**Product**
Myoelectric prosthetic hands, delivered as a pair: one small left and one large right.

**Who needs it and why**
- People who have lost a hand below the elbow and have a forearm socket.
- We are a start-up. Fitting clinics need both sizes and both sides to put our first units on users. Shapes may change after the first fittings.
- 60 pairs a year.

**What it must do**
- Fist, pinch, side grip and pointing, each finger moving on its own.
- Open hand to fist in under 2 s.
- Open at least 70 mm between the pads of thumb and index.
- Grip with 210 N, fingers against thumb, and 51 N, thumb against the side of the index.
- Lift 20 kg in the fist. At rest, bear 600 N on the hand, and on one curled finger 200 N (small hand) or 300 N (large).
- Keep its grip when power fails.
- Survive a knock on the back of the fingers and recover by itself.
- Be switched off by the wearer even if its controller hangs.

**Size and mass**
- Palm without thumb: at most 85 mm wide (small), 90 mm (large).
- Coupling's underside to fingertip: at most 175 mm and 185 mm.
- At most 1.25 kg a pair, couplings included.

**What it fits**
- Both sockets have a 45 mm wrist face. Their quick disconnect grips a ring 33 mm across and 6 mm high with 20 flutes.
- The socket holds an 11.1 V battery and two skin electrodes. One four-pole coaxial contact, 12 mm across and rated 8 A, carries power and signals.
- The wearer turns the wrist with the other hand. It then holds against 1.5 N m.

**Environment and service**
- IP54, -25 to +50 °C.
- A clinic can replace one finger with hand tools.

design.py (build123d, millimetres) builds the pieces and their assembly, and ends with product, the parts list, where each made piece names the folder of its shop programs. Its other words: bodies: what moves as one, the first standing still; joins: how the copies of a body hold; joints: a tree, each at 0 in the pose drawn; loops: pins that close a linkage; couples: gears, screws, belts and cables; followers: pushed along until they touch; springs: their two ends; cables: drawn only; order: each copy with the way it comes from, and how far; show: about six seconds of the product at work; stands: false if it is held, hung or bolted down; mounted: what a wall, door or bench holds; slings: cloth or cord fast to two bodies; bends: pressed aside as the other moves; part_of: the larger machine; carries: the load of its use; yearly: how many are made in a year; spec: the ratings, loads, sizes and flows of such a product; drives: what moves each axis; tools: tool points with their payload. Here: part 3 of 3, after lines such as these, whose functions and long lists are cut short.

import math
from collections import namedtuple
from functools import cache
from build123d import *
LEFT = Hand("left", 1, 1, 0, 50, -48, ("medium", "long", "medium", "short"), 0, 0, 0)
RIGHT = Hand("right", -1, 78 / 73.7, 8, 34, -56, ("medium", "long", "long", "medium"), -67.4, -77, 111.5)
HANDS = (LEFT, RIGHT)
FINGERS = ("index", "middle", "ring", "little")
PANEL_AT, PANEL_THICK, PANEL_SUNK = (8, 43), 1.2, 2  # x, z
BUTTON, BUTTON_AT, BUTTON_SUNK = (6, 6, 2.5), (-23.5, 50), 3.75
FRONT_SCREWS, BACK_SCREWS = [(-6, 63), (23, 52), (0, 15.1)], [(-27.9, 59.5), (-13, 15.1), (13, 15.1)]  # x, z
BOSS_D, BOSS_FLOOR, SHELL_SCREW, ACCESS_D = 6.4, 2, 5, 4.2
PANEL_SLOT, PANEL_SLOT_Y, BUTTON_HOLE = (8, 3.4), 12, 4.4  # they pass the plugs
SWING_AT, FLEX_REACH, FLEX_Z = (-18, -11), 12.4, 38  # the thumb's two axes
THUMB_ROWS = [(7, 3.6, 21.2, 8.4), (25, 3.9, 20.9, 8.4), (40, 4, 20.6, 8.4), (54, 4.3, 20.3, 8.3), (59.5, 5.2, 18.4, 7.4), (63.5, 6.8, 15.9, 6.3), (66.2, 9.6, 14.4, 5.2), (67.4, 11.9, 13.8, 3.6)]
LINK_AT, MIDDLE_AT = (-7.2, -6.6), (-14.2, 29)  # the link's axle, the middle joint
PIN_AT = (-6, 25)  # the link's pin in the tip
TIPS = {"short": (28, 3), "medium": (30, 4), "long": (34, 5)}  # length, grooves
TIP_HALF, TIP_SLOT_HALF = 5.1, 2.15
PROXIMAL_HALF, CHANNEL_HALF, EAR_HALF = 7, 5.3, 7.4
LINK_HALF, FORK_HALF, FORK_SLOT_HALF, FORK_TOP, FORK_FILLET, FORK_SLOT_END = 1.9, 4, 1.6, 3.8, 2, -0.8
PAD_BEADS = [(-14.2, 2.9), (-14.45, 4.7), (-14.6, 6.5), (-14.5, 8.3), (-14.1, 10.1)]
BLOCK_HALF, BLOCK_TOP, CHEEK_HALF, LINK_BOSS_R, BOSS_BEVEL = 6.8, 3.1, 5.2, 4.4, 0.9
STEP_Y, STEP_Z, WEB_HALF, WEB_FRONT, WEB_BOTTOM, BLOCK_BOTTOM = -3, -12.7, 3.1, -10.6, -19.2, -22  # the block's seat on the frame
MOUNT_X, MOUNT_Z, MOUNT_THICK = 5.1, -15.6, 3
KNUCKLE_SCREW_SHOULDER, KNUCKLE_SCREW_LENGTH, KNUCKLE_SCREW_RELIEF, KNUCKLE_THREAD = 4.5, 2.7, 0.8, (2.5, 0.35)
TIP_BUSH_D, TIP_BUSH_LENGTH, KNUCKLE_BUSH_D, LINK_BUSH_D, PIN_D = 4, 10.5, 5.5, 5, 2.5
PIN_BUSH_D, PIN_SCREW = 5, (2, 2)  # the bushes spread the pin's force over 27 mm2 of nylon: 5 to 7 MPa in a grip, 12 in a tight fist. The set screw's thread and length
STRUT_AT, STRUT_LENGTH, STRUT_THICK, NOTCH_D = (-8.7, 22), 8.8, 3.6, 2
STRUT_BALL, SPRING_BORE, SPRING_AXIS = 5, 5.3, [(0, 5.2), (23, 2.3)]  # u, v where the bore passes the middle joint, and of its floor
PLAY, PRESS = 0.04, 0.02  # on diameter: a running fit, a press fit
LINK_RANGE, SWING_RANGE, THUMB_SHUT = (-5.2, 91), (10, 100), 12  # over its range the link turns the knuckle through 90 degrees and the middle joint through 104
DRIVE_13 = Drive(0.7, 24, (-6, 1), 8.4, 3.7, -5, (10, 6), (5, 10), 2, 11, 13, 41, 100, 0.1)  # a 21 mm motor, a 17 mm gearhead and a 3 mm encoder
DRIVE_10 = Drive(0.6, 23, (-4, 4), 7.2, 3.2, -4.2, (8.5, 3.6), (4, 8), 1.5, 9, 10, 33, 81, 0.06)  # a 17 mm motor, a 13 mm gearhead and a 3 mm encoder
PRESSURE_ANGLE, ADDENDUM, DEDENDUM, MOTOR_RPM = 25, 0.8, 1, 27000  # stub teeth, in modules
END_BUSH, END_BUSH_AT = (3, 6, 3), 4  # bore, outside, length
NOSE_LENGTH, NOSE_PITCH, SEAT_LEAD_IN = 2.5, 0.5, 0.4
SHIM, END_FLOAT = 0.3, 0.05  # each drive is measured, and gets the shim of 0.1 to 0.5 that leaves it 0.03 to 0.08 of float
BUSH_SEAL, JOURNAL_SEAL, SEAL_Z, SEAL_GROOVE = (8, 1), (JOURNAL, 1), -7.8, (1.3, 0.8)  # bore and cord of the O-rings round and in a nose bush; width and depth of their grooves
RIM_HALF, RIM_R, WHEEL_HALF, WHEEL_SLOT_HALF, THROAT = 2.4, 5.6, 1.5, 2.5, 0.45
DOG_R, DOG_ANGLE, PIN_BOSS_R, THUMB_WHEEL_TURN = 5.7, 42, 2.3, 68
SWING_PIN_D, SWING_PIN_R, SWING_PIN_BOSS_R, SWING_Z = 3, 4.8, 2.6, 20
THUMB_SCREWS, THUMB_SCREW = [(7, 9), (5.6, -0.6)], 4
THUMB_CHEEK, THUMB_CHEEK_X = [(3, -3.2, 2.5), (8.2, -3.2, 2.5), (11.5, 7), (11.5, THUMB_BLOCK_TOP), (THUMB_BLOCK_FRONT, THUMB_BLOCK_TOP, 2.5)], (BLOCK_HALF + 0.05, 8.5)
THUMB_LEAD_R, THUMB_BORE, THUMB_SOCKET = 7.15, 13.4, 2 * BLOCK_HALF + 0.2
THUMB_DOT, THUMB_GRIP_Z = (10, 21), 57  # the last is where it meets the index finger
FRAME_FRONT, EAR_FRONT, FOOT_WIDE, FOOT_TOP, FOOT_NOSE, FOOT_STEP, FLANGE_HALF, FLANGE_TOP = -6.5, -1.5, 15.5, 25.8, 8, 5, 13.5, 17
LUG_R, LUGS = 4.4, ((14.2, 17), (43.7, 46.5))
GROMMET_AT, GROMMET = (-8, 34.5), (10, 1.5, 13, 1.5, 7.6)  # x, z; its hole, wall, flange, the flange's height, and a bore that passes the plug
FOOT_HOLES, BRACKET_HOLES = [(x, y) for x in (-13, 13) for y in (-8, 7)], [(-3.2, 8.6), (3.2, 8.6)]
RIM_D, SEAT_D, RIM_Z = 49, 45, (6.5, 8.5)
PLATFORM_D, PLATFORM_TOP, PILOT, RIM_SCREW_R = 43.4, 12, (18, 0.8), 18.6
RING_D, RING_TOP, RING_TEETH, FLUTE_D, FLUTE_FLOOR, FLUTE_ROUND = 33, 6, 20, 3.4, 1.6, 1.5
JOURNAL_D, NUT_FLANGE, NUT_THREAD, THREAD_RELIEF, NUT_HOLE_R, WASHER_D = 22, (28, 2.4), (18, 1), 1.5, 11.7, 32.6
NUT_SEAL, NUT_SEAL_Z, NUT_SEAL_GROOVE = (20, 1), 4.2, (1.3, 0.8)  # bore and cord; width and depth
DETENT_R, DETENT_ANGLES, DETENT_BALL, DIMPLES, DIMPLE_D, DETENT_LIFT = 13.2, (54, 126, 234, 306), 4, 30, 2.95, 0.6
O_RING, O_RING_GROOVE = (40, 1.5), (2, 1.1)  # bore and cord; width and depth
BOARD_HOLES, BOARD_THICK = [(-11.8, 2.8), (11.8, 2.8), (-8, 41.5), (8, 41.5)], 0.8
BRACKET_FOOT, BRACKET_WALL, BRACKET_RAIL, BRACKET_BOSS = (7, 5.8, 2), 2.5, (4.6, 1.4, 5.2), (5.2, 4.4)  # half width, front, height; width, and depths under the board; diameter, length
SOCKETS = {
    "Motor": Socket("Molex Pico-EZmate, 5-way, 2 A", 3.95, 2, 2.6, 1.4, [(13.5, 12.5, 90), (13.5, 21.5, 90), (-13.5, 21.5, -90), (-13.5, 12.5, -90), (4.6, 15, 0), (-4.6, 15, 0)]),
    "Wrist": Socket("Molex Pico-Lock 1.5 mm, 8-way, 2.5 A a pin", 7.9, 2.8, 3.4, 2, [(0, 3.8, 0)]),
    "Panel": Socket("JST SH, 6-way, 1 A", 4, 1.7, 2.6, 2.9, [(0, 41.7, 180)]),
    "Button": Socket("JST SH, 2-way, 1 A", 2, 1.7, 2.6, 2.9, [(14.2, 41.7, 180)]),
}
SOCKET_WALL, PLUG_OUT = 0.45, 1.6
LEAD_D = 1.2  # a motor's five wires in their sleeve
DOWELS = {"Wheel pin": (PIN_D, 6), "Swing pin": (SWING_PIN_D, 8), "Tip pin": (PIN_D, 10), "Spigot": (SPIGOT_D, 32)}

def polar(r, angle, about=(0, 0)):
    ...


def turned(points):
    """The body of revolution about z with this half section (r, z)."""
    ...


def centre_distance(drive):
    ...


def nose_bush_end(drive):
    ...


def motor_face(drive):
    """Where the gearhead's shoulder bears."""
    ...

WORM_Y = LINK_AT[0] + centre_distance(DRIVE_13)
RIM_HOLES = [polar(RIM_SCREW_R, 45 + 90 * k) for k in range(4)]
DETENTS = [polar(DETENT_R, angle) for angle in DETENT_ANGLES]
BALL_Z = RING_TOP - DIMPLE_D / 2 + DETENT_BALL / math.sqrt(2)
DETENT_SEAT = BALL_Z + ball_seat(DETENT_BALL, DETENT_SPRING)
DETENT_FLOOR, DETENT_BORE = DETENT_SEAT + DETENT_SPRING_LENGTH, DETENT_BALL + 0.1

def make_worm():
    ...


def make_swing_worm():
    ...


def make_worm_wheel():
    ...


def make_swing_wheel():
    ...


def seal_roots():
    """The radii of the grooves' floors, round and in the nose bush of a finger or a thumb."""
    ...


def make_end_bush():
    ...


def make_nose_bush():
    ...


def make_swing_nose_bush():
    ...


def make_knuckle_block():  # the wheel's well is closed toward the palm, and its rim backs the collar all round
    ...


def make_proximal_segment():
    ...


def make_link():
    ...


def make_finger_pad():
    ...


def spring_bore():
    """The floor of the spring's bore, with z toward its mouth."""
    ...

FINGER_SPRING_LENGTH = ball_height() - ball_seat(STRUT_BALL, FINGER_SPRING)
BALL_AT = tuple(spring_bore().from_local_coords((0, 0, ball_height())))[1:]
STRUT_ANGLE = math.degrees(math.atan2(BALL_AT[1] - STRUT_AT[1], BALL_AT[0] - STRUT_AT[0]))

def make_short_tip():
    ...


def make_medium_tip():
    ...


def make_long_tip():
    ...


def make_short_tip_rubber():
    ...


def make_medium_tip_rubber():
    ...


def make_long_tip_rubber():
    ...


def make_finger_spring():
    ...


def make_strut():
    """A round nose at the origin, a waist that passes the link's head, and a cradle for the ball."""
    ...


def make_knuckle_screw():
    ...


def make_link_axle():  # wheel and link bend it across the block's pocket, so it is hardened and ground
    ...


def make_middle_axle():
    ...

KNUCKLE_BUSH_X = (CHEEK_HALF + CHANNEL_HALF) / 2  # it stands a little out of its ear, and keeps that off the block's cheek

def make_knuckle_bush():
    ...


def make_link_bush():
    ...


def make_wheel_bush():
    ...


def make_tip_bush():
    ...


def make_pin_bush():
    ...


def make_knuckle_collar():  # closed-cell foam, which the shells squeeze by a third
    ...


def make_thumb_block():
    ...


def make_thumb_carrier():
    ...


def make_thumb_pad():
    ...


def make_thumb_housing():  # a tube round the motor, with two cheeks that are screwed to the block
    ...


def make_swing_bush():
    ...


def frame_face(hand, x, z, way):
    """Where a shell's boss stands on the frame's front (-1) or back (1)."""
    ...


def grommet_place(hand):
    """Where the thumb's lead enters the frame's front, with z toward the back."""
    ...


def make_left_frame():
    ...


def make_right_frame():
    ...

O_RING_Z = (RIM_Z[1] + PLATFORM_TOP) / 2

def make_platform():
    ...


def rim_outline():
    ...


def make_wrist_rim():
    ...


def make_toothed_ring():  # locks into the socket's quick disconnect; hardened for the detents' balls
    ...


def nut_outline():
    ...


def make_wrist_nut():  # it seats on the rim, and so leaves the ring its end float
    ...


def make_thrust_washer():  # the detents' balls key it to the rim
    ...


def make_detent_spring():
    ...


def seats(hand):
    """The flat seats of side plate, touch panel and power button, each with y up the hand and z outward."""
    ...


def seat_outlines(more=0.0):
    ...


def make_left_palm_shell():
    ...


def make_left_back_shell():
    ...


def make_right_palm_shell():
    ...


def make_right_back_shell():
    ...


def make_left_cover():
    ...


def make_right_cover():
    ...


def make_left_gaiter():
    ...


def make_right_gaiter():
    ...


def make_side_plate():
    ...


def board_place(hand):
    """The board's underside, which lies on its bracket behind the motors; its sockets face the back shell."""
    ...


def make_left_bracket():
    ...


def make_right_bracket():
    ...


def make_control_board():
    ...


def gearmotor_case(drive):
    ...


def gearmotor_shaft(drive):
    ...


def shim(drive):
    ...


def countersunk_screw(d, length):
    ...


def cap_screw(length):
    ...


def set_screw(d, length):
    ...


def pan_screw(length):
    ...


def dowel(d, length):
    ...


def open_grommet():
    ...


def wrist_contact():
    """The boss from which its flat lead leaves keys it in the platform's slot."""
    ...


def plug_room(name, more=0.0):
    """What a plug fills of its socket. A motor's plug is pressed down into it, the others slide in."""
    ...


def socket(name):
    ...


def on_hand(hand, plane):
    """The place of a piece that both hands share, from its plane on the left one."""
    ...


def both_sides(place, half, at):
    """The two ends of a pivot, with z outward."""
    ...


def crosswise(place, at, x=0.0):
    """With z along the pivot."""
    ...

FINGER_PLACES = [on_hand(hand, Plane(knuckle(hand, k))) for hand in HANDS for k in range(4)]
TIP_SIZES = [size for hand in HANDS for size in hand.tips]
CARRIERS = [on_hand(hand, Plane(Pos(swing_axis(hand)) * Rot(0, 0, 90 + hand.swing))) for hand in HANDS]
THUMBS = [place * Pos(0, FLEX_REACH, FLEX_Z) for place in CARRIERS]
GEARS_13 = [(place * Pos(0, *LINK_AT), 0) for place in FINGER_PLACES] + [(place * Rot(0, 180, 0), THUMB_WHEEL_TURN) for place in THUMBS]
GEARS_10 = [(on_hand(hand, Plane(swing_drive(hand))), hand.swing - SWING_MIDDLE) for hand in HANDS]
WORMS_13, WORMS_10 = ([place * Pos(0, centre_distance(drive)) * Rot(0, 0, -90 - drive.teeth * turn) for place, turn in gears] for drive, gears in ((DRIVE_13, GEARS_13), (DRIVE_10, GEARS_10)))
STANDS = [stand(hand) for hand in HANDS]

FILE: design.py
BOARDS = [on_hand(hand, Plane(board_place(hand))) for hand in HANDS]
SOCKET_PLACES = {name: [board * Pos(u, v, BOARD_THICK) * Rot(0, 0, turn) for board in BOARDS for u, v, turn in size.places] for name, size in SOCKETS.items()}
GROMMETS = [on_hand(hand, Plane(grommet_place(hand))) for hand in HANDS]
PLATES, PANELS, BUTTONS = ([on_hand(hand, seats(hand)[k]) for hand in HANDS] for k in range(3))
SHELL_SCREWS = [on_hand(hand, Plane(frame_face(hand, x, z, way) + Vector(0, way * BOSS_FLOOR, 0), z_dir=(0, way, 0))) for hand in HANDS for way, places in ((-1, FRONT_SCREWS), (1, BACK_SCREWS)) for x, z in places]
HEAD_DOWN = Rot(180, 0, 0)


def fingers_of(size):
    return [place for place, tip in zip(FINGER_PLACES, TIP_SIZES) if tip == size]


if __name__ == "__main__":
    knuckle_block, proximal_segment, link, finger_pad = make_knuckle_block(), make_proximal_segment(), make_link(), make_finger_pad()
    short_tip, medium_tip, long_tip = make_short_tip(), make_medium_tip(), make_long_tip()
    short_tip_rubber, medium_tip_rubber, long_tip_rubber = make_short_tip_rubber(), make_medium_tip_rubber(), make_long_tip_rubber()
    finger_spring, knuckle_screw, link_axle, middle_axle, tip_bush, pin_bush = make_finger_spring(), make_knuckle_screw(), make_link_axle(), make_middle_axle(), make_tip_bush(), make_pin_bush()
    knuckle_bush, link_bush, wheel_bush, knuckle_collar, strut = make_knuckle_bush(), make_link_bush(), make_wheel_bush(), make_knuckle_collar(), make_strut()
    end_bush, finger_nose_bush, swing_nose_bush = make_end_bush(), make_nose_bush(), make_swing_nose_bush()
    finger_worm, swing_worm, worm_wheel, swing_wheel = make_worm(), make_swing_worm(), make_worm_wheel(), make_swing_wheel()
    thumb_block, thumb_carrier, thumb_housing, thumb_pad, swing_bush = make_thumb_block(), make_thumb_carrier(), make_thumb_housing(), make_thumb_pad(), make_swing_bush()
    platform, wrist_rim, toothed_ring, wrist_nut, thrust_washer, detent_spring = make_platform(), make_wrist_rim(), make_toothed_ring(), make_wrist_nut(), make_thrust_washer(), make_detent_spring()
    side_plate, control_board = make_side_plate(), make_control_board()
    motor_13, motor_10, shaft_13, shaft_10 = gearmotor_case(DRIVE_13), gearmotor_case(DRIVE_10), gearmotor_shaft(DRIVE_13), gearmotor_shaft(DRIVE_10)
    shim_13, shim_10, pin_screw = shim(DRIVE_13), shim(DRIVE_10), set_screw(*PIN_SCREW)
    bush_seal, journal_seal = (Torus(root + way * SEAL_GROOVE[1] / 2, size[1] / 2) for root, way, size in zip(seal_roots(), (1, -1), (BUSH_SEAL, JOURNAL_SEAL)))
    axle_screw, middle_screw, thumb_screw, foot_screw, rim_screw = countersunk_screw(2.5, 5), countersunk_screw(2, 4), countersunk_screw(2, THUMB_SCREW), countersunk_screw(2.5, 8), countersunk_screw(2.5, 5)
    block_screw, shell_screw, board_screw, insert = cap_screw(6), pan_screw(SHELL_SCREW), pan_screw(3), turned([(1, -3), (1.5, -3), (1.5, 0), (1, 0)])
    wheel_pin, swing_pin, tip_pin, spigot = (dowel(*size) for size in DOWELS.values())
    ball, strut_ball, contact = Sphere(DETENT_BALL / 2), Sphere(STRUT_BALL / 2), wrist_contact()
    o_ring, nut_seal = Torus((PLATFORM_D + 0.2 - O_RING[1]) / 2, O_RING[1] / 2), Torus(JOURNAL_D / 2 - NUT_SEAL_GROOVE[1] / 2, NUT_SEAL[1] / 2)
    (motor_socket, motor_plug), (wrist_socket, wrist_plug), (panel_socket, panel_plug), (button_socket, button_plug) = ((socket(name), plug_room(name, PRESS / 2)) for name in SOCKETS)
    touch_panel, button, grommet = extrude(seat_outlines()[1], PANEL_THICK), extrude(seat_outlines()[2], BUTTON[2]), open_grommet()
    assembly = Compound(children=[
        *[place * toothed_ring for place in STANDS],  # Toothed ring
        *[place * Pos(0, 0, RING_TOP) * thrust_washer for place in STANDS],  # Thrust washer
        *[place * wrist_rim for place in STANDS],  # Wrist rim
        *[place * wrist_nut for place in STANDS],  # Wrist nut
        *[place * Pos(0, 0, NUT_SEAL_Z) * nut_seal for place in STANDS],  # Nut seal
        *[place * contact for place in STANDS],  # Wrist contact
        *[place * Pos(*at, BALL_Z) * ball for place in STANDS for at in DETENTS],  # Detent ball
        *[place * Pos(*at, DETENT_SEAT) * detent_spring for place in STANDS for at in DETENTS],  # Detent spring
        *[place * platform for place in STANDS],  # Platform
        *[place * Pos(0, 0, O_RING_Z) * o_ring for place in STANDS],  # Wrist seal
        *[place * Pos(*at, RIM_Z[0]) * HEAD_DOWN * rim_screw for place in STANDS for at in RIM_HOLES],  # Rim screw
        *[place * Pos(*at, RIM_Z[1]) * HEAD_DOWN * foot_screw for place in STANDS for at in FOOT_HOLES],  # Foot screw
        STANDS[0] * make_left_frame(),  # Left frame-1
        STANDS[1] * make_right_frame(),  # Right frame-1
        *[place * grommet for place in GROMMETS],  # Grommet
        STANDS[0] * make_left_palm_shell(),  # Left palm shell-1
        STANDS[1] * make_right_palm_shell(),  # Right palm shell-1
        STANDS[0] * make_left_back_shell(),  # Left back shell-1
        STANDS[1] * make_right_back_shell(),  # Right back shell-1
        STANDS[0] * make_left_cover(),  # Left cover-1
        STANDS[1] * make_right_cover(),  # Right cover-1
        STANDS[0] * make_left_gaiter(),  # Left gaiter-1
        STANDS[1] * make_right_gaiter(),  # Right gaiter-1
        *[place * shell_screw for place in SHELL_SCREWS],  # Shell screw
        *[place * side_plate for place in PLATES],  # Side plate
        *[place * touch_panel for place in PANELS],  # Touch panel
        *[place * button for place in BUTTONS],  # Power button
        STANDS[0] * make_left_bracket(),  # Left bracket-1
        STANDS[1] * make_right_bracket(),  # Right bracket-1
        *[place * Pos(*at, FLANGE_TOP + BRACKET_FOOT[2]) * shell_screw for place in STANDS for at in BRACKET_HOLES],  # Bracket screw
        *[place * control_board for place in BOARDS],  # Control board
        *[place * motor_socket for place in SOCKET_PLACES["Motor"]],  # Motor socket
        *[place * motor_plug for place in SOCKET_PLACES["Motor"]],  # Motor plug
        *[place * wrist_socket for place in SOCKET_PLACES["Wrist"]],  # Wrist socket
        *[place * wrist_plug for place in SOCKET_PLACES["Wrist"]],  # Wrist plug
        *[place * panel_socket for place in SOCKET_PLACES["Panel"]],  # Panel socket
        *[place * panel_plug for place in SOCKET_PLACES["Panel"]],  # Panel plug
        *[place * button_socket for place in SOCKET_PLACES["Button"]],  # Button socket
        *[place * button_plug for place in SOCKET_PLACES["Button"]],  # Button plug
        *[place * Pos(at) * insert for place in BOARDS for at in BOARD_HOLES],  # Insert
        *[place * Pos(*at, BOARD_THICK) * board_screw for place in BOARDS for at in BOARD_HOLES],  # Board screw
        *[place * knuckle_block for place in FINGER_PLACES],  # Knuckle block
        *[place * Pos(way * MOUNT_X, STEP_Y - MOUNT_THICK, MOUNT_Z) * Rot(90, 0, 0) * block_screw for place in FINGER_PLACES for way in (-1, 1)],  # Block screw
        *[place * Pos(0, 0, STEP_Z) * knuckle_collar for place in FINGER_PLACES],  # Knuckle collar
        *[place * proximal_segment for place in FINGER_PLACES],  # Proximal segment
        *[end * knuckle_bush for place in FINGER_PLACES for end in both_sides(place, KNUCKLE_BUSH_X, (0, 0))],  # Knuckle bush
        *[end * knuckle_screw for place in FINGER_PLACES for end in both_sides(place, CHEEK_HALF, (0, 0))],  # Knuckle screw
        *[place * link for place in FINGER_PLACES],  # Link
        *[place * finger_pad for place in FINGER_PLACES],  # Finger pad
        *[place * short_tip for place in fingers_of("short")],  # Short tip
        *[place * medium_tip for place in fingers_of("medium")],  # Medium tip
        *[place * long_tip for place in fingers_of("long")],  # Long tip
        *[place * short_tip_rubber for place in fingers_of("short")],  # Short tip rubber
        *[place * medium_tip_rubber for place in fingers_of("medium")],  # Medium tip rubber
        *[place * long_tip_rubber for place in fingers_of("long")],  # Long tip rubber
        *[crosswise(place, MIDDLE_AT) * tip_bush for place in FINGER_PLACES],  # Tip bush
        *[crosswise(place, PIN_AT, -DOWELS["Tip pin"][1] / 2) * tip_pin for place in FINGER_PLACES],  # Tip pin
        *[end * pin_bush for place in FINGER_PLACES for end in both_sides(place, (TIP_HALF + TIP_SLOT_HALF) / 2, PIN_AT)],  # Pin bush
        *[place * Pos(0, *polar(PIN_D / 2 + PIN_SCREW[1], 0, PIN_AT)) * Rot(-90, 0, 0) * pin_screw for place in FINGER_PLACES],  # Pin screw
        *[place * spring_bore().location * finger_spring for place in FINGER_PLACES],  # Finger spring
        *[place * Pos(0, *BALL_AT) * strut_ball for place in FINGER_PLACES],  # Strut ball
        *[crosswise(place, STRUT_AT, -STRUT_THICK / 2) * Rot(0, 0, STRUT_ANGLE) * strut for place in FINGER_PLACES],  # Strut
        *[crosswise(place, MIDDLE_AT) * middle_axle for place in FINGER_PLACES],  # Middle axle
        *[end * middle_screw for place in FINGER_PLACES for end in both_sides(place, PROXIMAL_HALF, MIDDLE_AT)],  # Middle screw
        *[end * link_bush for place, _ in GEARS_13 for end in both_sides(place, FORK_SLOT_HALF, (0, 0))],  # Link bush
        *[crosswise(place, (0, 0)) * link_axle for place, _ in GEARS_13],  # Link axle
        *[end * axle_screw for place, _ in GEARS_13 for end in both_sides(place, BLOCK_HALF, (0, 0))],  # Axle screw
        *[crosswise(place, (0, 0)) * Rot(0, 0, turn) * worm_wheel for place, turn in GEARS_13],  # Worm wheel
        *[crosswise(place, (0, 0), -WHEEL_HALF) * wheel_bush for place, _ in GEARS_13],  # Wheel bush
        *[crosswise(place, polar(DOG_R, DOG_ANGLE + turn), -DOWELS["Wheel pin"][1] / 2) * wheel_pin for place, turn in GEARS_13],  # Wheel pin
        *[place * Pos(0, SWING_PIN_R, SWING_Z - RIM_HALF + 0.2) * swing_pin for place in CARRIERS],  # Swing pin
        *[place * finger_worm for place in WORMS_13],  # Worm
        *[place * Pos(0, 0, motor_face(DRIVE_13)) * motor_13 for place in WORMS_13],  # Gearmotor
        *[place * Pos(0, 0, motor_face(DRIVE_13)) * shaft_13 for place in WORMS_13],  # Gearmotor shaft
        *[place * Pos(0, 0, nose_bush_end(DRIVE_13)) * shim_13 for place in WORMS_13],  # Shim
        *[place * Pos(0, 0, SEAL_Z) * bush_seal for place in WORMS_13],  # Bush seal
        *[place * Pos(0, 0, SEAL_Z) * journal_seal for place in WORMS_13],  # Journal seal
        *[place * finger_nose_bush for place in WORMS_13],  # Nose bush
        *[place * Pos(0, 0, END_BUSH_AT + END_BUSH[2]) * HEAD_DOWN * end_bush for place in WORMS_13 + WORMS_10],  # End bush
        *[crosswise(place, (0, 0)) * Rot(0, 0, turn) * swing_wheel for place, turn in GEARS_10],  # Swing wheel
        *[place * swing_worm for place in WORMS_10],  # Swing worm
        *[place * Pos(0, 0, motor_face(DRIVE_10)) * motor_10 for place in WORMS_10],  # Swing gearmotor
        *[place * Pos(0, 0, motor_face(DRIVE_10)) * shaft_10 for place in WORMS_10],  # Swing gearmotor shaft
        *[place * Pos(0, 0, nose_bush_end(DRIVE_10)) * shim_10 for place in WORMS_10],  # Swing shim
        *[place * swing_nose_bush for place in WORMS_10],  # Swing nose bush
        *[place * seat * swing_bush for place in CARRIERS for seat in (Pos(0, 0, LUGS[0][1]), Pos(0, 0, LUGS[1][0]) * HEAD_DOWN)],  # Swing bush
        *[place * Pos(0, 0, LUGS[0][0] + 0.15) * spigot for place in CARRIERS],  # Spigot
        *[place * thumb_carrier for place in CARRIERS],  # Thumb carrier
        *[place * thumb_block for place in THUMBS],  # Thumb block
        *[place * thumb_housing for place in THUMBS],  # Thumb housing
        *[place * thumb_pad for place in THUMBS],  # Thumb pad
        *[end * thumb_screw for place in THUMBS for spot_at in THUMB_SCREWS for end in both_sides(place, THUMB_CHEEK_X[1], spot_at)],  # Thumb screw
    ])


# ---------------------------------------------------------------- the product
def at(place, x=0, y=0, z=0):
    return [round(v, 4) for v in (place * Pos(x, y, z)).position]


def way(place, x, y, z):
    return [round(v, 6) for v in (place * Pos(x, y, z)).position - place.position]


def copies(name, n, each=1):
    """The copies of a piece that belong to the n-th finger, drive or hand."""
    return [f"{name}-{each * n + k + 1}" for k in range(each)]


def one(name, n):
    return f"{name}-{n + 1}"


def put(names, place, direction, travel):
    return {"put": [names] if isinstance(names, str) else names, "from": way(place, *direction), "travel": travel}


def sideways(pair, place):
    """The steps that put a pivot's two screws or bushes in, each from its side."""
    return [put(copy, place, (side, 0, 0), 12) for copy, side in zip(pair, (-1, 1))]


def hinge(name, on, moves, place, point, axis, span=None, **more):
    return {"name": name, "type": "hinge", "on": on, "moves": moves, "at": at(place, *point), "axis": way(place, *axis), **({"range": list(span)} if span else {}), **more}


def made(name, material, finish, **more):
    return name, {"folder": name.lower().replace(" ", "_"), "material": material, "finish": finish, **more}


def bought(name, what, **more):
    return name, {"bought": what, **more}


def thread(male, d, pitch, start, end):
    return {"male": male, "d": d, "pitch": pitch, "from": list(start), "to": list(end)}


def gearmotor(name, drive, watts, grams):
    what = f"{drive.motor_d} mm coreless DC gear motor 12 V {watts} W, {drive.gearhead}:1 planetary, with sealed shaft, encoder and lead"
    return [bought(name, what, material="steel", finish="steel", grams=grams, threads=[thread(True, drive.nose, NOSE_PITCH, (0, 0, 0), (0, 0, NOSE_LENGTH))]), bought(f"{name} shaft", what, material="steel", finish="steel", grams=0.4)]


ALUMINIUM, STAINLESS, HARD_STAINLESS, BRONZE = "aluminium 7075-T6", "stainless steel 303", "stainless steel 420", "phosphor bronze"
PIECES = dict([
    made("Knuckle block", ALUMINIUM, "aluminium", threads=[thread(False, *KNUCKLE_THREAD, (-CHEEK_HALF, 0, 0), (CHEEK_HALF, 0, 0))]),
    made("Proximal segment", ALUMINIUM, "aluminium"),
    made("Link", HARD_STAINLESS, "stainless steel"),
    made("Finger pad", "rubber", "black rubber"),
    *(made(f"{size.title()} tip", "PA12", "black plastic") for size in TIPS),
    *(made(f"{size.title()} tip rubber", "rubber", "black rubber") for size in TIPS),
    made("Finger spring", "stainless spring steel 301", "stainless steel"),
    made("Strut", STAINLESS, "stainless steel"),
    made("Knuckle screw", STAINLESS, "stainless steel", threads=[thread(True, *KNUCKLE_THREAD, (0, 0, -KNUCKLE_SCREW_RELIEF), (0, 0, -KNUCKLE_SCREW_LENGTH))]),
    made("Link axle", HARD_STAINLESS, "stainless steel"),
    made("Middle axle", STAINLESS, "stainless steel"),
    *(made(f"{name} bush", BRONZE, "bronze") for name in ("Tip", "Pin", "Knuckle", "Link", "Wheel", "End", "Nose", "Swing nose")),
    made("Knuckle collar", "foam", "black rubber"),
    made("Worm", HARD_STAINLESS, "steel"),
    made("Swing worm", HARD_STAINLESS, "steel"),
    made("Worm wheel", HARD_STAINLESS, "brass"),
    made("Swing wheel", BRONZE, "bronze"),
    made("Swing bush", BRONZE, "bronze"),
    made("Thumb carrier", ALUMINIUM, "aluminium"),
    made("Thumb block", ALUMINIUM, "aluminium"),
    made("Thumb housing", ALUMINIUM, "black paint"),
    made("Thumb pad", "rubber", "black rubber"),
    *(made(f"{hand.name.title()} {name}", *stuff) for hand in HANDS for name, *stuff in (
        ("frame", ALUMINIUM, "aluminium"), ("bracket", "PA12", "black plastic"), ("palm shell", "PA12", "#101010 paint"), ("back shell", "PA12", "#101010 paint"), ("cover", "rubber", "black rubber"), ("gaiter", "rubber", "black rubber"))),
    made("Side plate", "aluminium 5052-H32", "aluminium"),
    made("Control board", "FR4", "green plastic"),
    made("Platform", ALUMINIUM, "aluminium"),
    made("Wrist rim", ALUMINIUM, "#3a342c anodised aluminium", threads=[thread(True, *NUT_THREAD, (0, 0, rim_outline()[0][1]), (0, 0, RIM_Z[0] - THREAD_RELIEF))]),
    made("Toothed ring", "stainless steel 420", "stainless steel"),
    made("Wrist nut", BRONZE, "bronze", threads=[thread(False, *NUT_THREAD, (0, 0, nut_outline()[0][1]), (0, 0, RIM_Z[0]))]),
    made("Thrust washer", BRONZE, "bronze"),
    made("Detent spring", "stainless spring steel 301", "stainless steel"),
    *gearmotor("Gearmotor", DRIVE_13, 3.5, 31),
    *gearmotor("Swing gearmotor", DRIVE_10, 1, 14),
    *(bought(name, "shim ring DIN 988 {} x {} x {}, chosen on assembly".format(*drive.shim, SHIM), material="stainless steel 304", finish="steel") for name, drive in (("Shim", DRIVE_13), ("Swing shim", DRIVE_10))),
    *(bought(f"{name} {part}", f"{kind} {size.what}", material="PA6", finish="white plastic", grams=0.1) for name, size in SOCKETS.items() for part, kind in (("socket", "board header"), ("plug", "crimp plug"))),
    bought("Wrist contact", "coaxial wrist socket, 4 poles, 12 V 8 A, with flat lead", material="acetal (POM)", finish="black plastic", grams=3),
    bought("Touch panel", "resistive touch panel 18 x 34, 3.3 V, with charge lamp and lead", material="PC", finish="black plastic", grams=1),
    bought("Power button", "sealed tact switch 6 x 6, 12 V 50 mA, with lead", material="PA6", finish="black plastic", grams=0.2),
    bought("Detent ball", f"BALL {DETENT_BALL}", material="stainless steel 420"),
    bought("Strut ball", f"BALL {STRUT_BALL}", material="stainless steel 420"),
    bought("Nut seal", "ORING {}x{}".format(*NUT_SEAL), material="rubber NBR"),
    bought("Bush seal", "ORING {}x{}".format(*BUSH_SEAL), material="rubber NBR"),
    bought("Journal seal", "ORING {}x{}".format(*JOURNAL_SEAL), material="rubber NBR"),
    bought("Wrist seal", "ORING {}x{}".format(*O_RING), material="rubber NBR"),
    bought("Grommet", "open grommet for a 10 mm hole in a 1.5 mm wall", material="rubber NBR", finish="black rubber", grams=0.3),
    bought("Insert", "INSERT M2x3"),
    bought("Axle screw", "ISO10642 M2.5x5", finish="stainless steel"),
    bought("Middle screw", "ISO10642 M2x4", finish="stainless steel"),
    bought("Thumb screw", f"ISO10642 M2x{THUMB_SCREW}"),
    bought("Pin screw", "ISO4026 M{}x{}".format(*PIN_SCREW), finish="stainless steel"),
    bought("Rim screw", "ISO10642 M2.5x5", finish="stainless steel"),
    bought("Foot screw", "ISO10642 M2.5x8"),
    bought("Block screw", "ISO4762 M2x6"),
    bought("Shell screw", f"ISO7045 M2x{SHELL_SCREW}"),
    bought("Bracket screw", f"ISO7045 M2x{SHELL_SCREW}"),
    bought("Board screw", "ISO7045 M2x3"),
    *(bought(name, f"hardened dowel pin ISO 8734 C1, {d} x {length}", material="stainless steel 420", finish="steel") for name, (d, length) in DOWELS.items()),
])
bodies, joins, joints, loops, couples, followers, springs, slings, bends, drives, tools, cables, order = {"sockets": []}, [], [], [], [], [], [], [], [], [], [], [], []
FIST_KG, SIDE_GRIP, OPPOSED_GRIP, HAND_LOAD, FINGER_LOADS = 20, 51, 210, 600, (200, 300)  # what the fist lifts; in newtons the two grips, and what a hand and one finger of each hand bear at rest
CURLED_LEVER = 40.7  # of a load that hangs along the forearm from the tip of a finger whose link stands at 50 degrees
TURNED_AWAY, SIDE_SWING = 90, 18
# Rated and peak torque at the wheel. A 13 mm motor gives 3.9 mN m an ampere, at 0.5 and 1.3 A, its gearhead passes on 75 % and its worm, with its bushes, 34 %
TORQUES = {DRIVE_13: (1.2, 3.1), DRIVE_10: (0.3, 0.6)}


def worm_drive(name, joint, body, housing, n):
    """Lists the n-th worm with its bushes and motor, and gives the steps that put them in; the worm is screwed in along its wheel, if that is there already."""
    swing = n >= len(WORMS_13)
    k, place, drive, end_bush = n - swing * len(WORMS_13), (WORMS_13 + WORMS_10)[n], DRIVE_10 if swing else DRIVE_13, one("End bush", n)
    screw, gear, case, shaft, bush, washer = (one(f"Swing {piece}" if swing else piece.capitalize(), k) for piece in ("worm", "wheel" if swing else "worm wheel", "gearmotor", "gearmotor shaft", "nose bush", "shim"))
    seals = [] if swing else [one("Bush seal", k), one("Journal seal", k)]
    bodies[body] += [case, end_bush, bush, washer, *seals]
    bodies[f"{name} worm"] = [screw, shaft]
    joins.append([end_bush, housing, "press"])
    joints.append(hinge(f"{name} worm", body, f"{name} worm", place, (0, 0, 0), (0, 0, 1)))
    couples.append({"follows": f"{name} worm", "drive": joint, "ratio": -drive.teeth, "between": [screw, gear]})
    drives.append({"joint": joint, "by": [case, shaft], "rated": TORQUES[drive][0], "peak": TORQUES[drive][1], "speed": round(6 * MOTOR_RPM / drive.gearhead / drive.teeth), "brake": True})
    slide = lambda part: put(part, place, (0, 0, -1), 50)
    sealed = [{"group": f"{name} nose bush", "steps": [{"put": [bush]}, {"put": seals, "in_place": "opened"}]}, slide(f"@{name} nose bush")] if seals else [slide(bush)]
    return [slide(end_bush), slide(screw) | ({"lead": round(math.pi * drive.module, 4), "at": at(place)} if n < len(FINGER_PLACES) else {}), *sealed, slide(washer), slide([case, shaft])]

def finger(hand, palm, n):
    """Lists the n-th finger, and gives the steps that build it and screw it to the frame."""
    name, place, size = f"{hand.name} {FINGERS[n % 4]}", FINGER_PLACES[n], TIP_SIZES[n]
    tip, rubber = (one(f"{size.title()} {piece}", TIP_SIZES[:n].count(size)) for piece in ("tip", "tip rubber"))
    block, proximal, link, pad, gear, gear_bush, dog, collar, bush, pin, pin_screw, spring, ball, strut, middle_axle, link_axle = (one(piece, n) for piece in (
        "Knuckle block", "Proximal segment", "Link", "Finger pad", "Worm wheel", "Wheel bush", "Wheel pin", "Knuckle collar", "Tip bush", "Tip pin", "Pin screw", "Finger spring", "Strut ball", "Strut", "Middle axle", "Link axle"))
    block_screws, knuckle_screws, middle_screws, axle_screws, knuckle_bushes, link_bushes, pin_bushes = (copies(piece, n, 2) for piece in (
        "Block screw", "Knuckle screw", "Middle screw", "Axle screw", "Knuckle bush", "Link bush", "Pin bush"))
    bodies[palm] += [block, collar, link_axle, *block_screws, *knuckle_screws, *axle_screws]
    bodies.update({f"{name} proximal": [proximal, middle_axle, *knuckle_bushes, *middle_screws], f"{name} tip": [tip, rubber, bush, *pin_bushes, spring], f"{name} link": [link, pad, pin, pin_screw, gear, gear_bush, dog, *link_bushes], f"{name} strut": [strut, ball]})
    joins.extend([[rubber, tip, "overmould"], *([copy, tip, "press"] for copy in (bush, *pin_bushes)), [gear_bush, gear, "press"], [dog, gear, "glue"], [pad, link, "glue"], [collar, block, "glue"],
                  *([copy, proximal, "press"] for copy in knuckle_bushes), *([copy, link, "press"] for copy in link_bushes)])
    joints.extend([
        hinge(f"{name} link", palm, f"{name} link", place, (0, *LINK_AT), (1, 0, 0), LINK_RANGE, **({} if n % 4 else {"after": {f"{hand.name} wrist": TURNED_AWAY, f"{hand.name} thumb swing": SIDE_SWING - hand.swing}})),
        hinge(f"{name} knuckle", palm, f"{name} proximal", place, (0, 0, 0), (1, 0, 0)),
        hinge(f"{name} middle", f"{name} proximal", f"{name} tip", place, (0, *MIDDLE_AT), (1, 0, 0)),
        hinge(f"{name} strut", f"{name} link", f"{name} strut", place, (0, *STRUT_AT), (1, 0, 0))])
    bore = place * spring_bore().location
    loops.extend([{"between": [f"{name} link", f"{name} tip"], "at": at(place, 0, *PIN_AT), "axis": way(place, 1, 0, 0)},
                  {"between": [f"{name} tip", f"{name} strut"], "type": "slot", "at": at(place, 0, *BALL_AT), "axis": way(place, 1, 0, 0), "along": way(bore, 0, 0, 1)}])
    springs.append({"copy": spring, "from": [f"{name} tip", at(bore)], "to": [f"{name} strut", at(bore, 0, 0, FINGER_SPRING_LENGTH)]})
    # A spacer in the tip's slot holds the ball down on its spring while the pin's bushes are pressed in; they keep both captive. The pin slides in by hand.
    digit = [{"put": [tip]}, {"put": [rubber], "in_place": "poured"}, put(bush, place, (1, 0, 0), 15), *(put(part, bore, (0, 0, 1), 40) for part in (spring, ball)), *sideways(pin_bushes, place), put(strut, bore, (0, 0, 1), 40),
             {"group": f"{name} link", "steps": [{"put": [link]}, *sideways(link_bushes, place), put(pad, place, (0, -1, 0), 15)]},
             {"put": [f"@{name} link"], "path": [way(place, 0, 0.8, -0.4), way(place, 0, 0, -15)]}, put(pin, place, (1, 0, 0), 15), put(pin_screw, place, (0, 1, 0), 8),
             {"group": f"{name} proximal", "steps": [{"put": [proximal]}, *sideways(knuckle_bushes, place)]}, put(f"@{name} proximal", place, (0, 1, -0.6), 40),
             put(middle_axle, place, (1, 0, 0), 15), *sideways(middle_screws, place)]
    end_bush, *drive = worm_drive(name, f"{name} link", palm, block, n)
    unit = [{"put": [block]}, put(collar, place, (0, 0, -1), 12), end_bush,
            {"group": f"{name} wheel", "steps": [{"put": [gear]}, put(gear_bush, place, (1, 0, 0), 8), put(dog, place, (1, 0, 0), 8)]}, {"put": [f"@{name} wheel"], "path": [way(place, 0, -1, 0.8), way(place, 0, 0, 20)]},
            {"group": f"{name} digit", "steps": digit}, put(f"@{name} digit", place, (0, -1, 1), 25), put(link_axle, place, (1, 0, 0), 15),
            *sideways(axle_screws, place), *sideways(knuckle_screws, place), *drive]
    if n % 4 == 0:  # the shut index finger presses the gaiter in by 3 mm
        bends.extend([f"{hand.name.title()} gaiter-1", copy] for copy in (tip, rubber))
    tools.append({"on": pad, "at": at(place, 0, *PAD_BEADS[2]), "payload_kg": FIST_KG / len(FINGERS)})
    return [{"group": name, "steps": unit}, put(f"@{name}", place, (0, 0, 1), 60), put(block_screws, place, (0, -1, 0), 20)]


# Supply: 11.1 V, 7 A for the half second in which a grip tightens, from the socket's battery through the wrist contact (8 A), plug J1 (three pins a pole), a fuse that resets itself and the main switch Q1; 3.3 V, 60 mA from the board's regulator.
# Finger motors: bridges U2 to U5, limited to 1.3 A, plugs J2 to J5. Thumb flexion: U6, 1.3 A, J6. Thumb swing: U7, 0.37 A, J7. Each lead also feeds its motor's encoder with 3.3 V and brings its pulses to the controller.
# The two skin electrodes reach the controller through the wrist lead, the touch panel and charge lamp through plug J8.
# The power button, plug J9, works Q1 through a latch of its own, and so cuts the drives whatever the controller does; a watchdog does the same if the controller hangs. The worms then hold.
def leads(hand, h):
    palm, thumb, side = f"{hand.name} palm", f"{hand.name} thumb", hand.side
    on = lambda body, place, point, heading: [body, at(place, *point), way(place, *Vector(heading).normalized())]
    inside = lambda point, heading, lift=hand.lift: on(palm, STANDS[h], (side * point[0], point[1], point[2] + lift), (side * heading[0], *heading[1:]))
    over_board = lambda point, heading: on(palm, BOARDS[h], (side * point[0], *point[1:]), (side * heading[0], *heading[1:]))
    lead = lambda d, *through: {"d": d, "finish": "black plastic", "through": list(through)}

    def plug(name, k=0):
        size = SOCKETS[name]
        tail = (0, SOCKET_WALL - size.mouth, size.height - SOCKET_WALL + 0.1) if name == "Motor" else (0, -size.mouth - PLUG_OUT, size.height / 2)
        return on(palm, SOCKET_PLACES[name][len(size.places) * h + k], tail, (0, 1, 0))

    end, dx = motor_face(DRIVE_13) - DRIVE_13.motor_length, SWING_AT[0] * (hand.wide - 1)
    motor = lambda k, y: on(palm, FINGER_PLACES[4 * h + k], (0, WORM_Y + y, LINK_AT[1] + end), (0, 0, -1))
    finger_plug = lambda k: plug("Motor", k if side > 0 else 3 - k)
    up_the_board = lambda way, height: [over_board((8.9 * way, 0, 2), (0, 1, 0.2)), over_board((8.8 * way, 6.2, 2.2), (-0.1 * way, 1, 0.1)), *[over_board((0, 9.6, height), (-way, 0.1, 0))] * (side < 0)]
    worm_y, place, turn = centre_distance(DRIVE_13), THUMBS[h], SOCKETS["Button"].places[0][0] * side
    to_groove = lambda r, z, out, up: on(thumb, place * Pos(0, worm_y) * Rot(0, 0, 90 + 45 * side), (r, 0, z), (out, 0, up))
    return [
        lead(LEAD_D, motor(0, -2), inside((-20.4 + dx, 9.5, 24.9), (-1, 0.3, 0)), inside((-24.4 + dx, 13.4, 29.6), (-0.1, 0.5, 1)), over_board((20.8, 11.6, -1), (-0.2, 0.4, 1)), finger_plug(0)),
        lead(LEAD_D, motor(1, -2), inside((-7.5, 7.2, 23.2), (-1, 0, 0)), inside((-20, 7.2, 23), (-1, 0, 0.1)), inside((-26.4 + dx, 10.5, 32), (-0.1, 0.3, 1)), over_board((21.4, 19.5, -2), (-0.1, 0.6, 1)), finger_plug(1)),
        lead(LEAD_D, motor(2, 0.5), inside((14.8, 9.2, 23.6), (1, 0.3, 0)), inside((19 - dx, 13.6, 28.5), (0.1, 0.4, 1)), over_board((-22.4, 17, 1), (0, 1, 0.1)), finger_plug(2)),
        lead(LEAD_D, motor(3, 3), inside((22 - dx, 12.2, 21.8), (-0.4, 1, 0)), inside((20.4 - dx, 15.6, 26.5), (-0.1, 0.2, 1)), over_board((-21, 9, 1.5), (0.2, 1, 0.1)), finger_plug(3)),
        lead(LEAD_D, to_groove(-3, -end, 1, 0.8), to_groove(2, 1.6 - end, 1, 0), to_groove(6, 0.5 - end, 1, -0.4), *(to_groove(THUMB_LEAD_R, z, 0, -1) for z in (-end - 1.2, 16)), *(to_groove(THUMB_LEAD_R + 0.3, z, 0, -1) for z in (14, 6)),
             on(thumb, place, (-side * 7.7, 13, -0.5), (0, -0.7, -1)), on(thumb, place, (-side * 7.6, 5, -4.8), (0, -1, 0)),
             on(f"{hand.name} thumb carrier", CARRIERS[h], (-side * 7.4, 8, 33), (0, -1, 0.1)), inside((-10 + dx, -15.5, 37.5), (0.5, 1, 0)), on(palm, GROMMETS[h], (0, 0, GROMMET[1] / 2), (0, 0, 1)),
             inside((-9.6 + dx / 2, 3.2, 28.6), (0, 1, -0.8)), inside((-10.5, 9, 22.6), (0, 0.7, -1)), inside((-11.5, 14.6, 19.6), (0, 1, 0)), *up_the_board(1, 3.4), plug("Motor", 4)),
        lead(LEAD_D, on(palm, WORMS_10[h], (0, 0, motor_face(DRIVE_10) - DRIVE_10.motor_length), (0, 0, -1)), inside((27.8 + dx, 3.4, 20.2), (0, 1, 0)), inside((21, 9, 19.8), (-1, 0.4, 0)), inside((9, 14.6, 19.6), (-1, 0.7, 0)), *up_the_board(-1, 4.6), plug("Motor", 5)),
        lead(1, inside((0, 2.2, 10.6), (0, 1, 0), 0), inside((0, 12.4, 10.6), (0, 1, 0), 0), inside((-0.3, 16.6, 14.4), (-0.2, 0.3, 1), 0), plug("Wrist")),
        # The leads of panel and button lie in loops, which let the back shell stand 45 mm off while they are plugged in
        lead(0.6, on(palm, PANELS[h], (0, PANEL_SLOT_Y, 0), (0, 0, -1)), over_board((-10.4, 27, 3.6), (0, -1, 0)), over_board((-2, 14, 4), (1, 0, 0)), over_board((6, 26, 4.2), (0, 1, 0)), over_board((6.4, 46.4, 3.4), (0, 1, -0.1)), over_board((3.2, 49.6, 2.4), (-1, 0, 0)), plug("Panel")),
        lead(0.8, on(palm, BUTTONS[h], (0, 0, 0), (0, 0, -1)), inside((-25 + dx, 16.5, 45), (-0.3, -0.4, -1)), inside((-27.5 + dx, 11, 40), (-0.2, -1, 0)), inside((-28 + dx, 7, 48), (0, 0.1, 1)), inside((-25.8 + dx, 14.6, 53.5), (0.4, 0.7, 0.5)), inside((-22.4 + dx, 18.6, 62), (0.1, 0.1, 1)),
             over_board((turn + 3.4, 49.8, 1.6), (-1, 0, 0)) if side > 0 else over_board((14, 50.6, 1), (-1, 0, 0)), *[over_board((turn + 3.4, 50, 1.6), (-1, 0, 0))] * (side < 0), plug("Button"))]


def whole_hand(hand, h):
    """Lists a hand from its wrist to its thumb, and gives the steps that build it."""
    name, place, base, thumb, n = hand.name, STANDS[h], CARRIERS[h], THUMBS[h], len(FINGER_PLACES) + h
    palm, carrier_body, thumb_name = f"{name} palm", f"{name} thumb carrier", f"{name} thumb"
    frame_copy, bracket_copy, front, back, cover_copy, gaiter_copy = (f"{name.title()} {piece}-1" for piece in ("frame", "bracket", "palm shell", "back shell", "cover", "gaiter"))
    ring, washer, rim, nut, nut_seal, contact, platform, seal, grommet, plate, panel, button, board, carrier, spigot, swing_wheel, block, housing, pad = (one(piece, h) for piece in (
        "Toothed ring", "Thrust washer", "Wrist rim", "Wrist nut", "Nut seal", "Wrist contact", "Platform", "Wrist seal", "Grommet",
        "Side plate", "Touch panel", "Power button", "Control board", "Thumb carrier", "Spigot", "Swing wheel", "Thumb block", "Thumb housing", "Thumb pad"))
    rim_screws, foot_screws, inserts, board_screws, balls, ball_springs = (copies(piece, h, 4) for piece in ("Rim screw", "Foot screw", "Insert", "Board screw", "Detent ball", "Detent spring"))
    bushes, thumb_screws, shell_screws, axle_screws, flex_bushes = copies("Swing bush", h, 2), copies("Thumb screw", h, 4), copies("Shell screw", h, 6), copies("Axle screw", n, 2), copies("Link bush", n, 2)
    wheel, wheel_bush, pin, swing_pin, axle_copy = one("Worm wheel", n), one("Wheel bush", n), one("Wheel pin", n), one("Swing pin", h), one("Link axle", n)
    bracket_screws = copies("Bracket screw", h, 2)
    headers, plugs = ({kind: copies(f"{kind} {part}", h, len(size.places)) for kind, size in SOCKETS.items()} for part in ("socket", "plug"))
    all_headers, all_plugs = (sum(each.values(), []) for each in (headers, plugs))
    bodies["sockets"].append(ring)
    bodies.update({palm: [frame_copy, washer, rim, nut, nut_seal, contact, *ball_springs, platform, seal, grommet, front, back, cover_copy, plate, panel, button, bracket_copy, board, *all_headers, *all_plugs,
                          *rim_screws, *foot_screws, *bracket_screws, *inserts, *board_screws, *bushes, *shell_screws],
                   carrier_body: [carrier, gaiter_copy, spigot, swing_wheel, swing_pin, wheel, wheel_bush, pin, *flex_bushes], thumb_name: [block, housing, pad, axle_copy, *axle_screws, *thumb_screws]})
    # Screws hold the shells; the glue between them is the bead of silicone that seals the two short seams of the cap and peels off for service
    joins.extend([[spigot, carrier, "press"], [swing_pin, swing_wheel, "press"], [wheel_bush, wheel, "press"], [pin, wheel, "glue"], [pad, housing, "overmould"],
                  [front, back, "glue"], [plate, cover_copy, "glue"], [panel, back, "glue"], [button, back, "glue"], [gaiter_copy, cover_copy, "glue"],
                  *([bush, frame_copy, "press"] for bush in bushes), *([bush, carrier, "press"] for bush in flex_bushes), *([insert, bracket_copy, "press"] for insert in inserts),
                  *([header, board, "solder"] for header in all_headers), *([plug, header, "press"] for plug, header in zip(all_plugs, all_headers))])
    joints.extend([
        hinge(f"{name} wrist", "sockets", palm, place, (0, 0, 0), (0, 0, 1), holds_by=[balls[0], ring], after={f"{HANDS[1 - h].name} wrist": TURNED_AWAY}),
        hinge(f"{name} thumb swing", palm, carrier_body, base, (0, 0, SWING_Z), (0, 0, hand.side), [end - hand.swing for end in SWING_RANGE], after={f"{name} wrist": TURNED_AWAY}),
        hinge(f"{name} thumb flex", carrier_body, thumb_name, thumb, (0, 0, 0), (1, 0, 0), (hand.opens, THUMB_SHUT), after={f"{name} wrist": TURNED_AWAY})])
    for k, (ball, spring, seat) in enumerate(zip(balls, ball_springs, DETENTS), 1):
        detent = f"{name} detent {k}"
        bodies[detent] = [ball]
        joints.append({"name": detent, "type": "slide", "on": palm, "moves": detent, "at": at(place, *seat, BALL_Z), "axis": [0, 0, 1], "range": [0, DETENT_LIFT]})
        followers.append({"joint": detent, "between": [ball, ring], "toward": -1})
        springs.append({"copy": spring, "from": [palm, at(place, *seat, DETENT_FLOOR)], "to": [detent, at(place, *seat, DETENT_SEAT)]})
    slings.append([gaiter_copy, palm, thumb_name])
    cables.extend(leads(hand, h))
    tools.append({"on": pad, "at": at(thumb, 0, THUMB_ROWS[4][1], THUMB_GRIP_Z), "payload_kg": SIDE_GRIP / 10})
    up, down, ahead, behind = (0, 0, 1), (0, 0, -1), (0, -1, 0), (0, 1, 0)
    gear = GEARS_13[n][0]
    # The pivots' screws, the motors' noses and the wrist nut are set in thread-locker. All motors and the wrist are plugged in from the open back, and the back shell goes on after them, before cover, gaiter and side plate.
    # To change a finger, cover and gaiter are rolled off as one and the back shell is unscrewed; its two screws come out through the palm shell.
    return [
        {"put": [frame_copy]}, put(bushes[0], place, up, 6), put(bushes[1], place, down, 6), {"put": [grommet], "in_place": "opened"},
        *worm_drive(f"{name} swing", f"{name} thumb swing", palm, frame_copy, len(WORMS_13) + h),
        {"group": carrier_body, "steps": [{"put": [carrier]}, *sideways(flex_bushes, gear), {"group": f"{thumb_name} wheel", "steps": [{"put": [wheel]}, put(wheel_bush, gear, (1, 0, 0), 8)]},
                                          put(f"@{thumb_name} wheel", base, behind, 20), put(pin, base, (1, 0, 0), 10), put(swing_wheel, base, down, 10), put(swing_pin, base, down, 10)]},
        put(f"@{carrier_body}", place, ahead, 25), put(spigot, place, up, 35),
        {"group": f"{name} bracket", "steps": [{"put": [bracket_copy]}, put(inserts, BOARDS[h], up, 10)]}, put(f"@{name} bracket", place, behind, 20), put(bracket_screws, place, up, 60),
        *(step for k in range(4) for step in finger(hand, palm, 4 * h + k)),
        {"group": f"{name} platform", "steps": [{"put": [platform]}, {"put": [seal], "in_place": "opened"}]}, put(f"@{name} platform", place, down, 20), put(foot_screws, place, down, 15),
        put(contact, place, down, 15), put(rim, place, down, 15), put(rim_screws, place, down, 10), put(washer, place, down, 10), put(ball_springs, place, down, 20), put(balls, place, down, 10), put(ring, place, down, 15),
        {"group": f"{name} nut", "steps": [{"put": [nut]}, {"put": [nut_seal], "in_place": "opened"}]}, put(f"@{name} nut", place, down, 15),
        put(front, place, ahead, 45), put(shell_screws[:3], place, ahead, 30),
        {"group": thumb_name, "steps": [{"put": [block]}, *worm_drive(thumb_name, f"{name} thumb flex", thumb_name, block, n),
                                        {"group": f"{name} thumb shell", "steps": [{"put": [housing]}, {"put": [pad], "in_place": "poured"}]}, put(f"@{name} thumb shell", thumb, up, 50), *sideways(thumb_screws[:2], thumb), *sideways(thumb_screws[2:], thumb)]},
        put(f"@{thumb_name}", thumb, behind, 25), put(axle_copy, thumb, (-hand.side, 0, 0), 15), *sideways(axle_screws, gear),
        {"group": f"{name} board", "steps": [{"put": [board]}, put(all_headers, BOARDS[h], up, 5)]}, put(f"@{name} board", BOARDS[h], up, 20), put(board_screws, BOARDS[h], up, 10),
        put(plugs["Motor"], BOARDS[h], up, 10), put(plugs["Wrist"], BOARDS[h], ahead, 5.5), put(plugs["Panel"] + plugs["Button"], BOARDS[h], behind, 4),
        {"group": f"{name} back", "steps": [{"put": [back]}, put(panel, PANELS[h], up, 10), put(button, BUTTONS[h], up, 10)]},
        put(f"@{name} back", place, behind, 45), put(shell_screws[3:], place, behind, 30),
        {"put": [cover_copy], "in_place": "opened"}, {"put": [gaiter_copy], "in_place": "opened"}, put(plate, PLATES[h], up, 10)]


order += [*whole_hand(LEFT, 0), {"group": "right hand", "steps": whole_hand(RIGHT, 1)}, put("@right hand", Pos(), (-1, -1, 0), 60)]
WRISTS = {f"{hand.name} wrist": clicks * 360 / DIMPLES for hand, clicks in zip(HANDS, (6, -5))}


def grip(fingers, swing, flex, seconds):
    """Both hands with their fingers' four links, the thumb's swing and its flexion at these angles."""
    move = WRISTS | {f"{hand.name} {name} link": angle for hand in HANDS for name, angle in zip(FINGERS, fingers)}
    for hand in HANDS:
        move.update({f"{hand.name} thumb swing": swing - hand.swing, f"{hand.name} thumb flex": flex})
    return {"move": move, "seconds": seconds}


product = {
    "name": "Myoelectric prosthetic hands, a small left and a large right one",
    "yearly": 60,
    "pieces": PIECES, "bodies": bodies, "joins": joins, "joints": joints, "loops": loops, "couples": couples, "followers": followers, "springs": springs, "slings": slings, "bends": bends,
    "drives": drives, "tools": tools, "cables": cables, "order": order,
    "show": [*({"move": {wrist: angle}, "seconds": 0.6} for wrist, angle in WRISTS.items()),
             grip((0, 0, 0, 0), 85, 0, 0.7), grip((-4, -4, -4, -4), 85, -40, 0.6),
             grip((28, 64, 67, 70), 85, -20, 1.1), grip((0, 0, 0, 0), 60, -10, 1.1),
             grip((0, 0, 0, 0), SIDE_SWING, -8, 0.6), grip((61, 67, 70, 72), SIDE_SWING, 0, 1.1), grip((0, 67, 70, 72), SIDE_SWING, 0, 0.9)],
    "stands": False, "mounted": ["Toothed ring-1", "Toothed ring-2"], "part_of": "forearm socket with battery and electrodes",
    "carries": [{"on": copies("Finger pad", h, len(FINGERS)), "newtons": HAND_LOAD, "way": [0, 0, 1]} for h in range(len(HANDS))],
    "spec": {"grams": 1090, "volts": 11.1, "ip": 54,
             "loads": [*({"on": one("Finger pad", 4 * h + 1), "newtons": load, "way": way(STANDS[h], 0, 1, 0)} for h, load in enumerate(FINGER_LOADS)),
                       *({"joint": f"{hand.name} middle link", "newton_metres": round(load * CURLED_LEVER / 1000, 1)} for hand, load in zip(HANDS, FINGER_LOADS)),
                       *({"joint": f"{hand.name} thumb flex", "newton_metres": round(OPPOSED_GRIP * THUMB_GRIP_Z / 1000, 1)} for hand in HANDS)]},
}
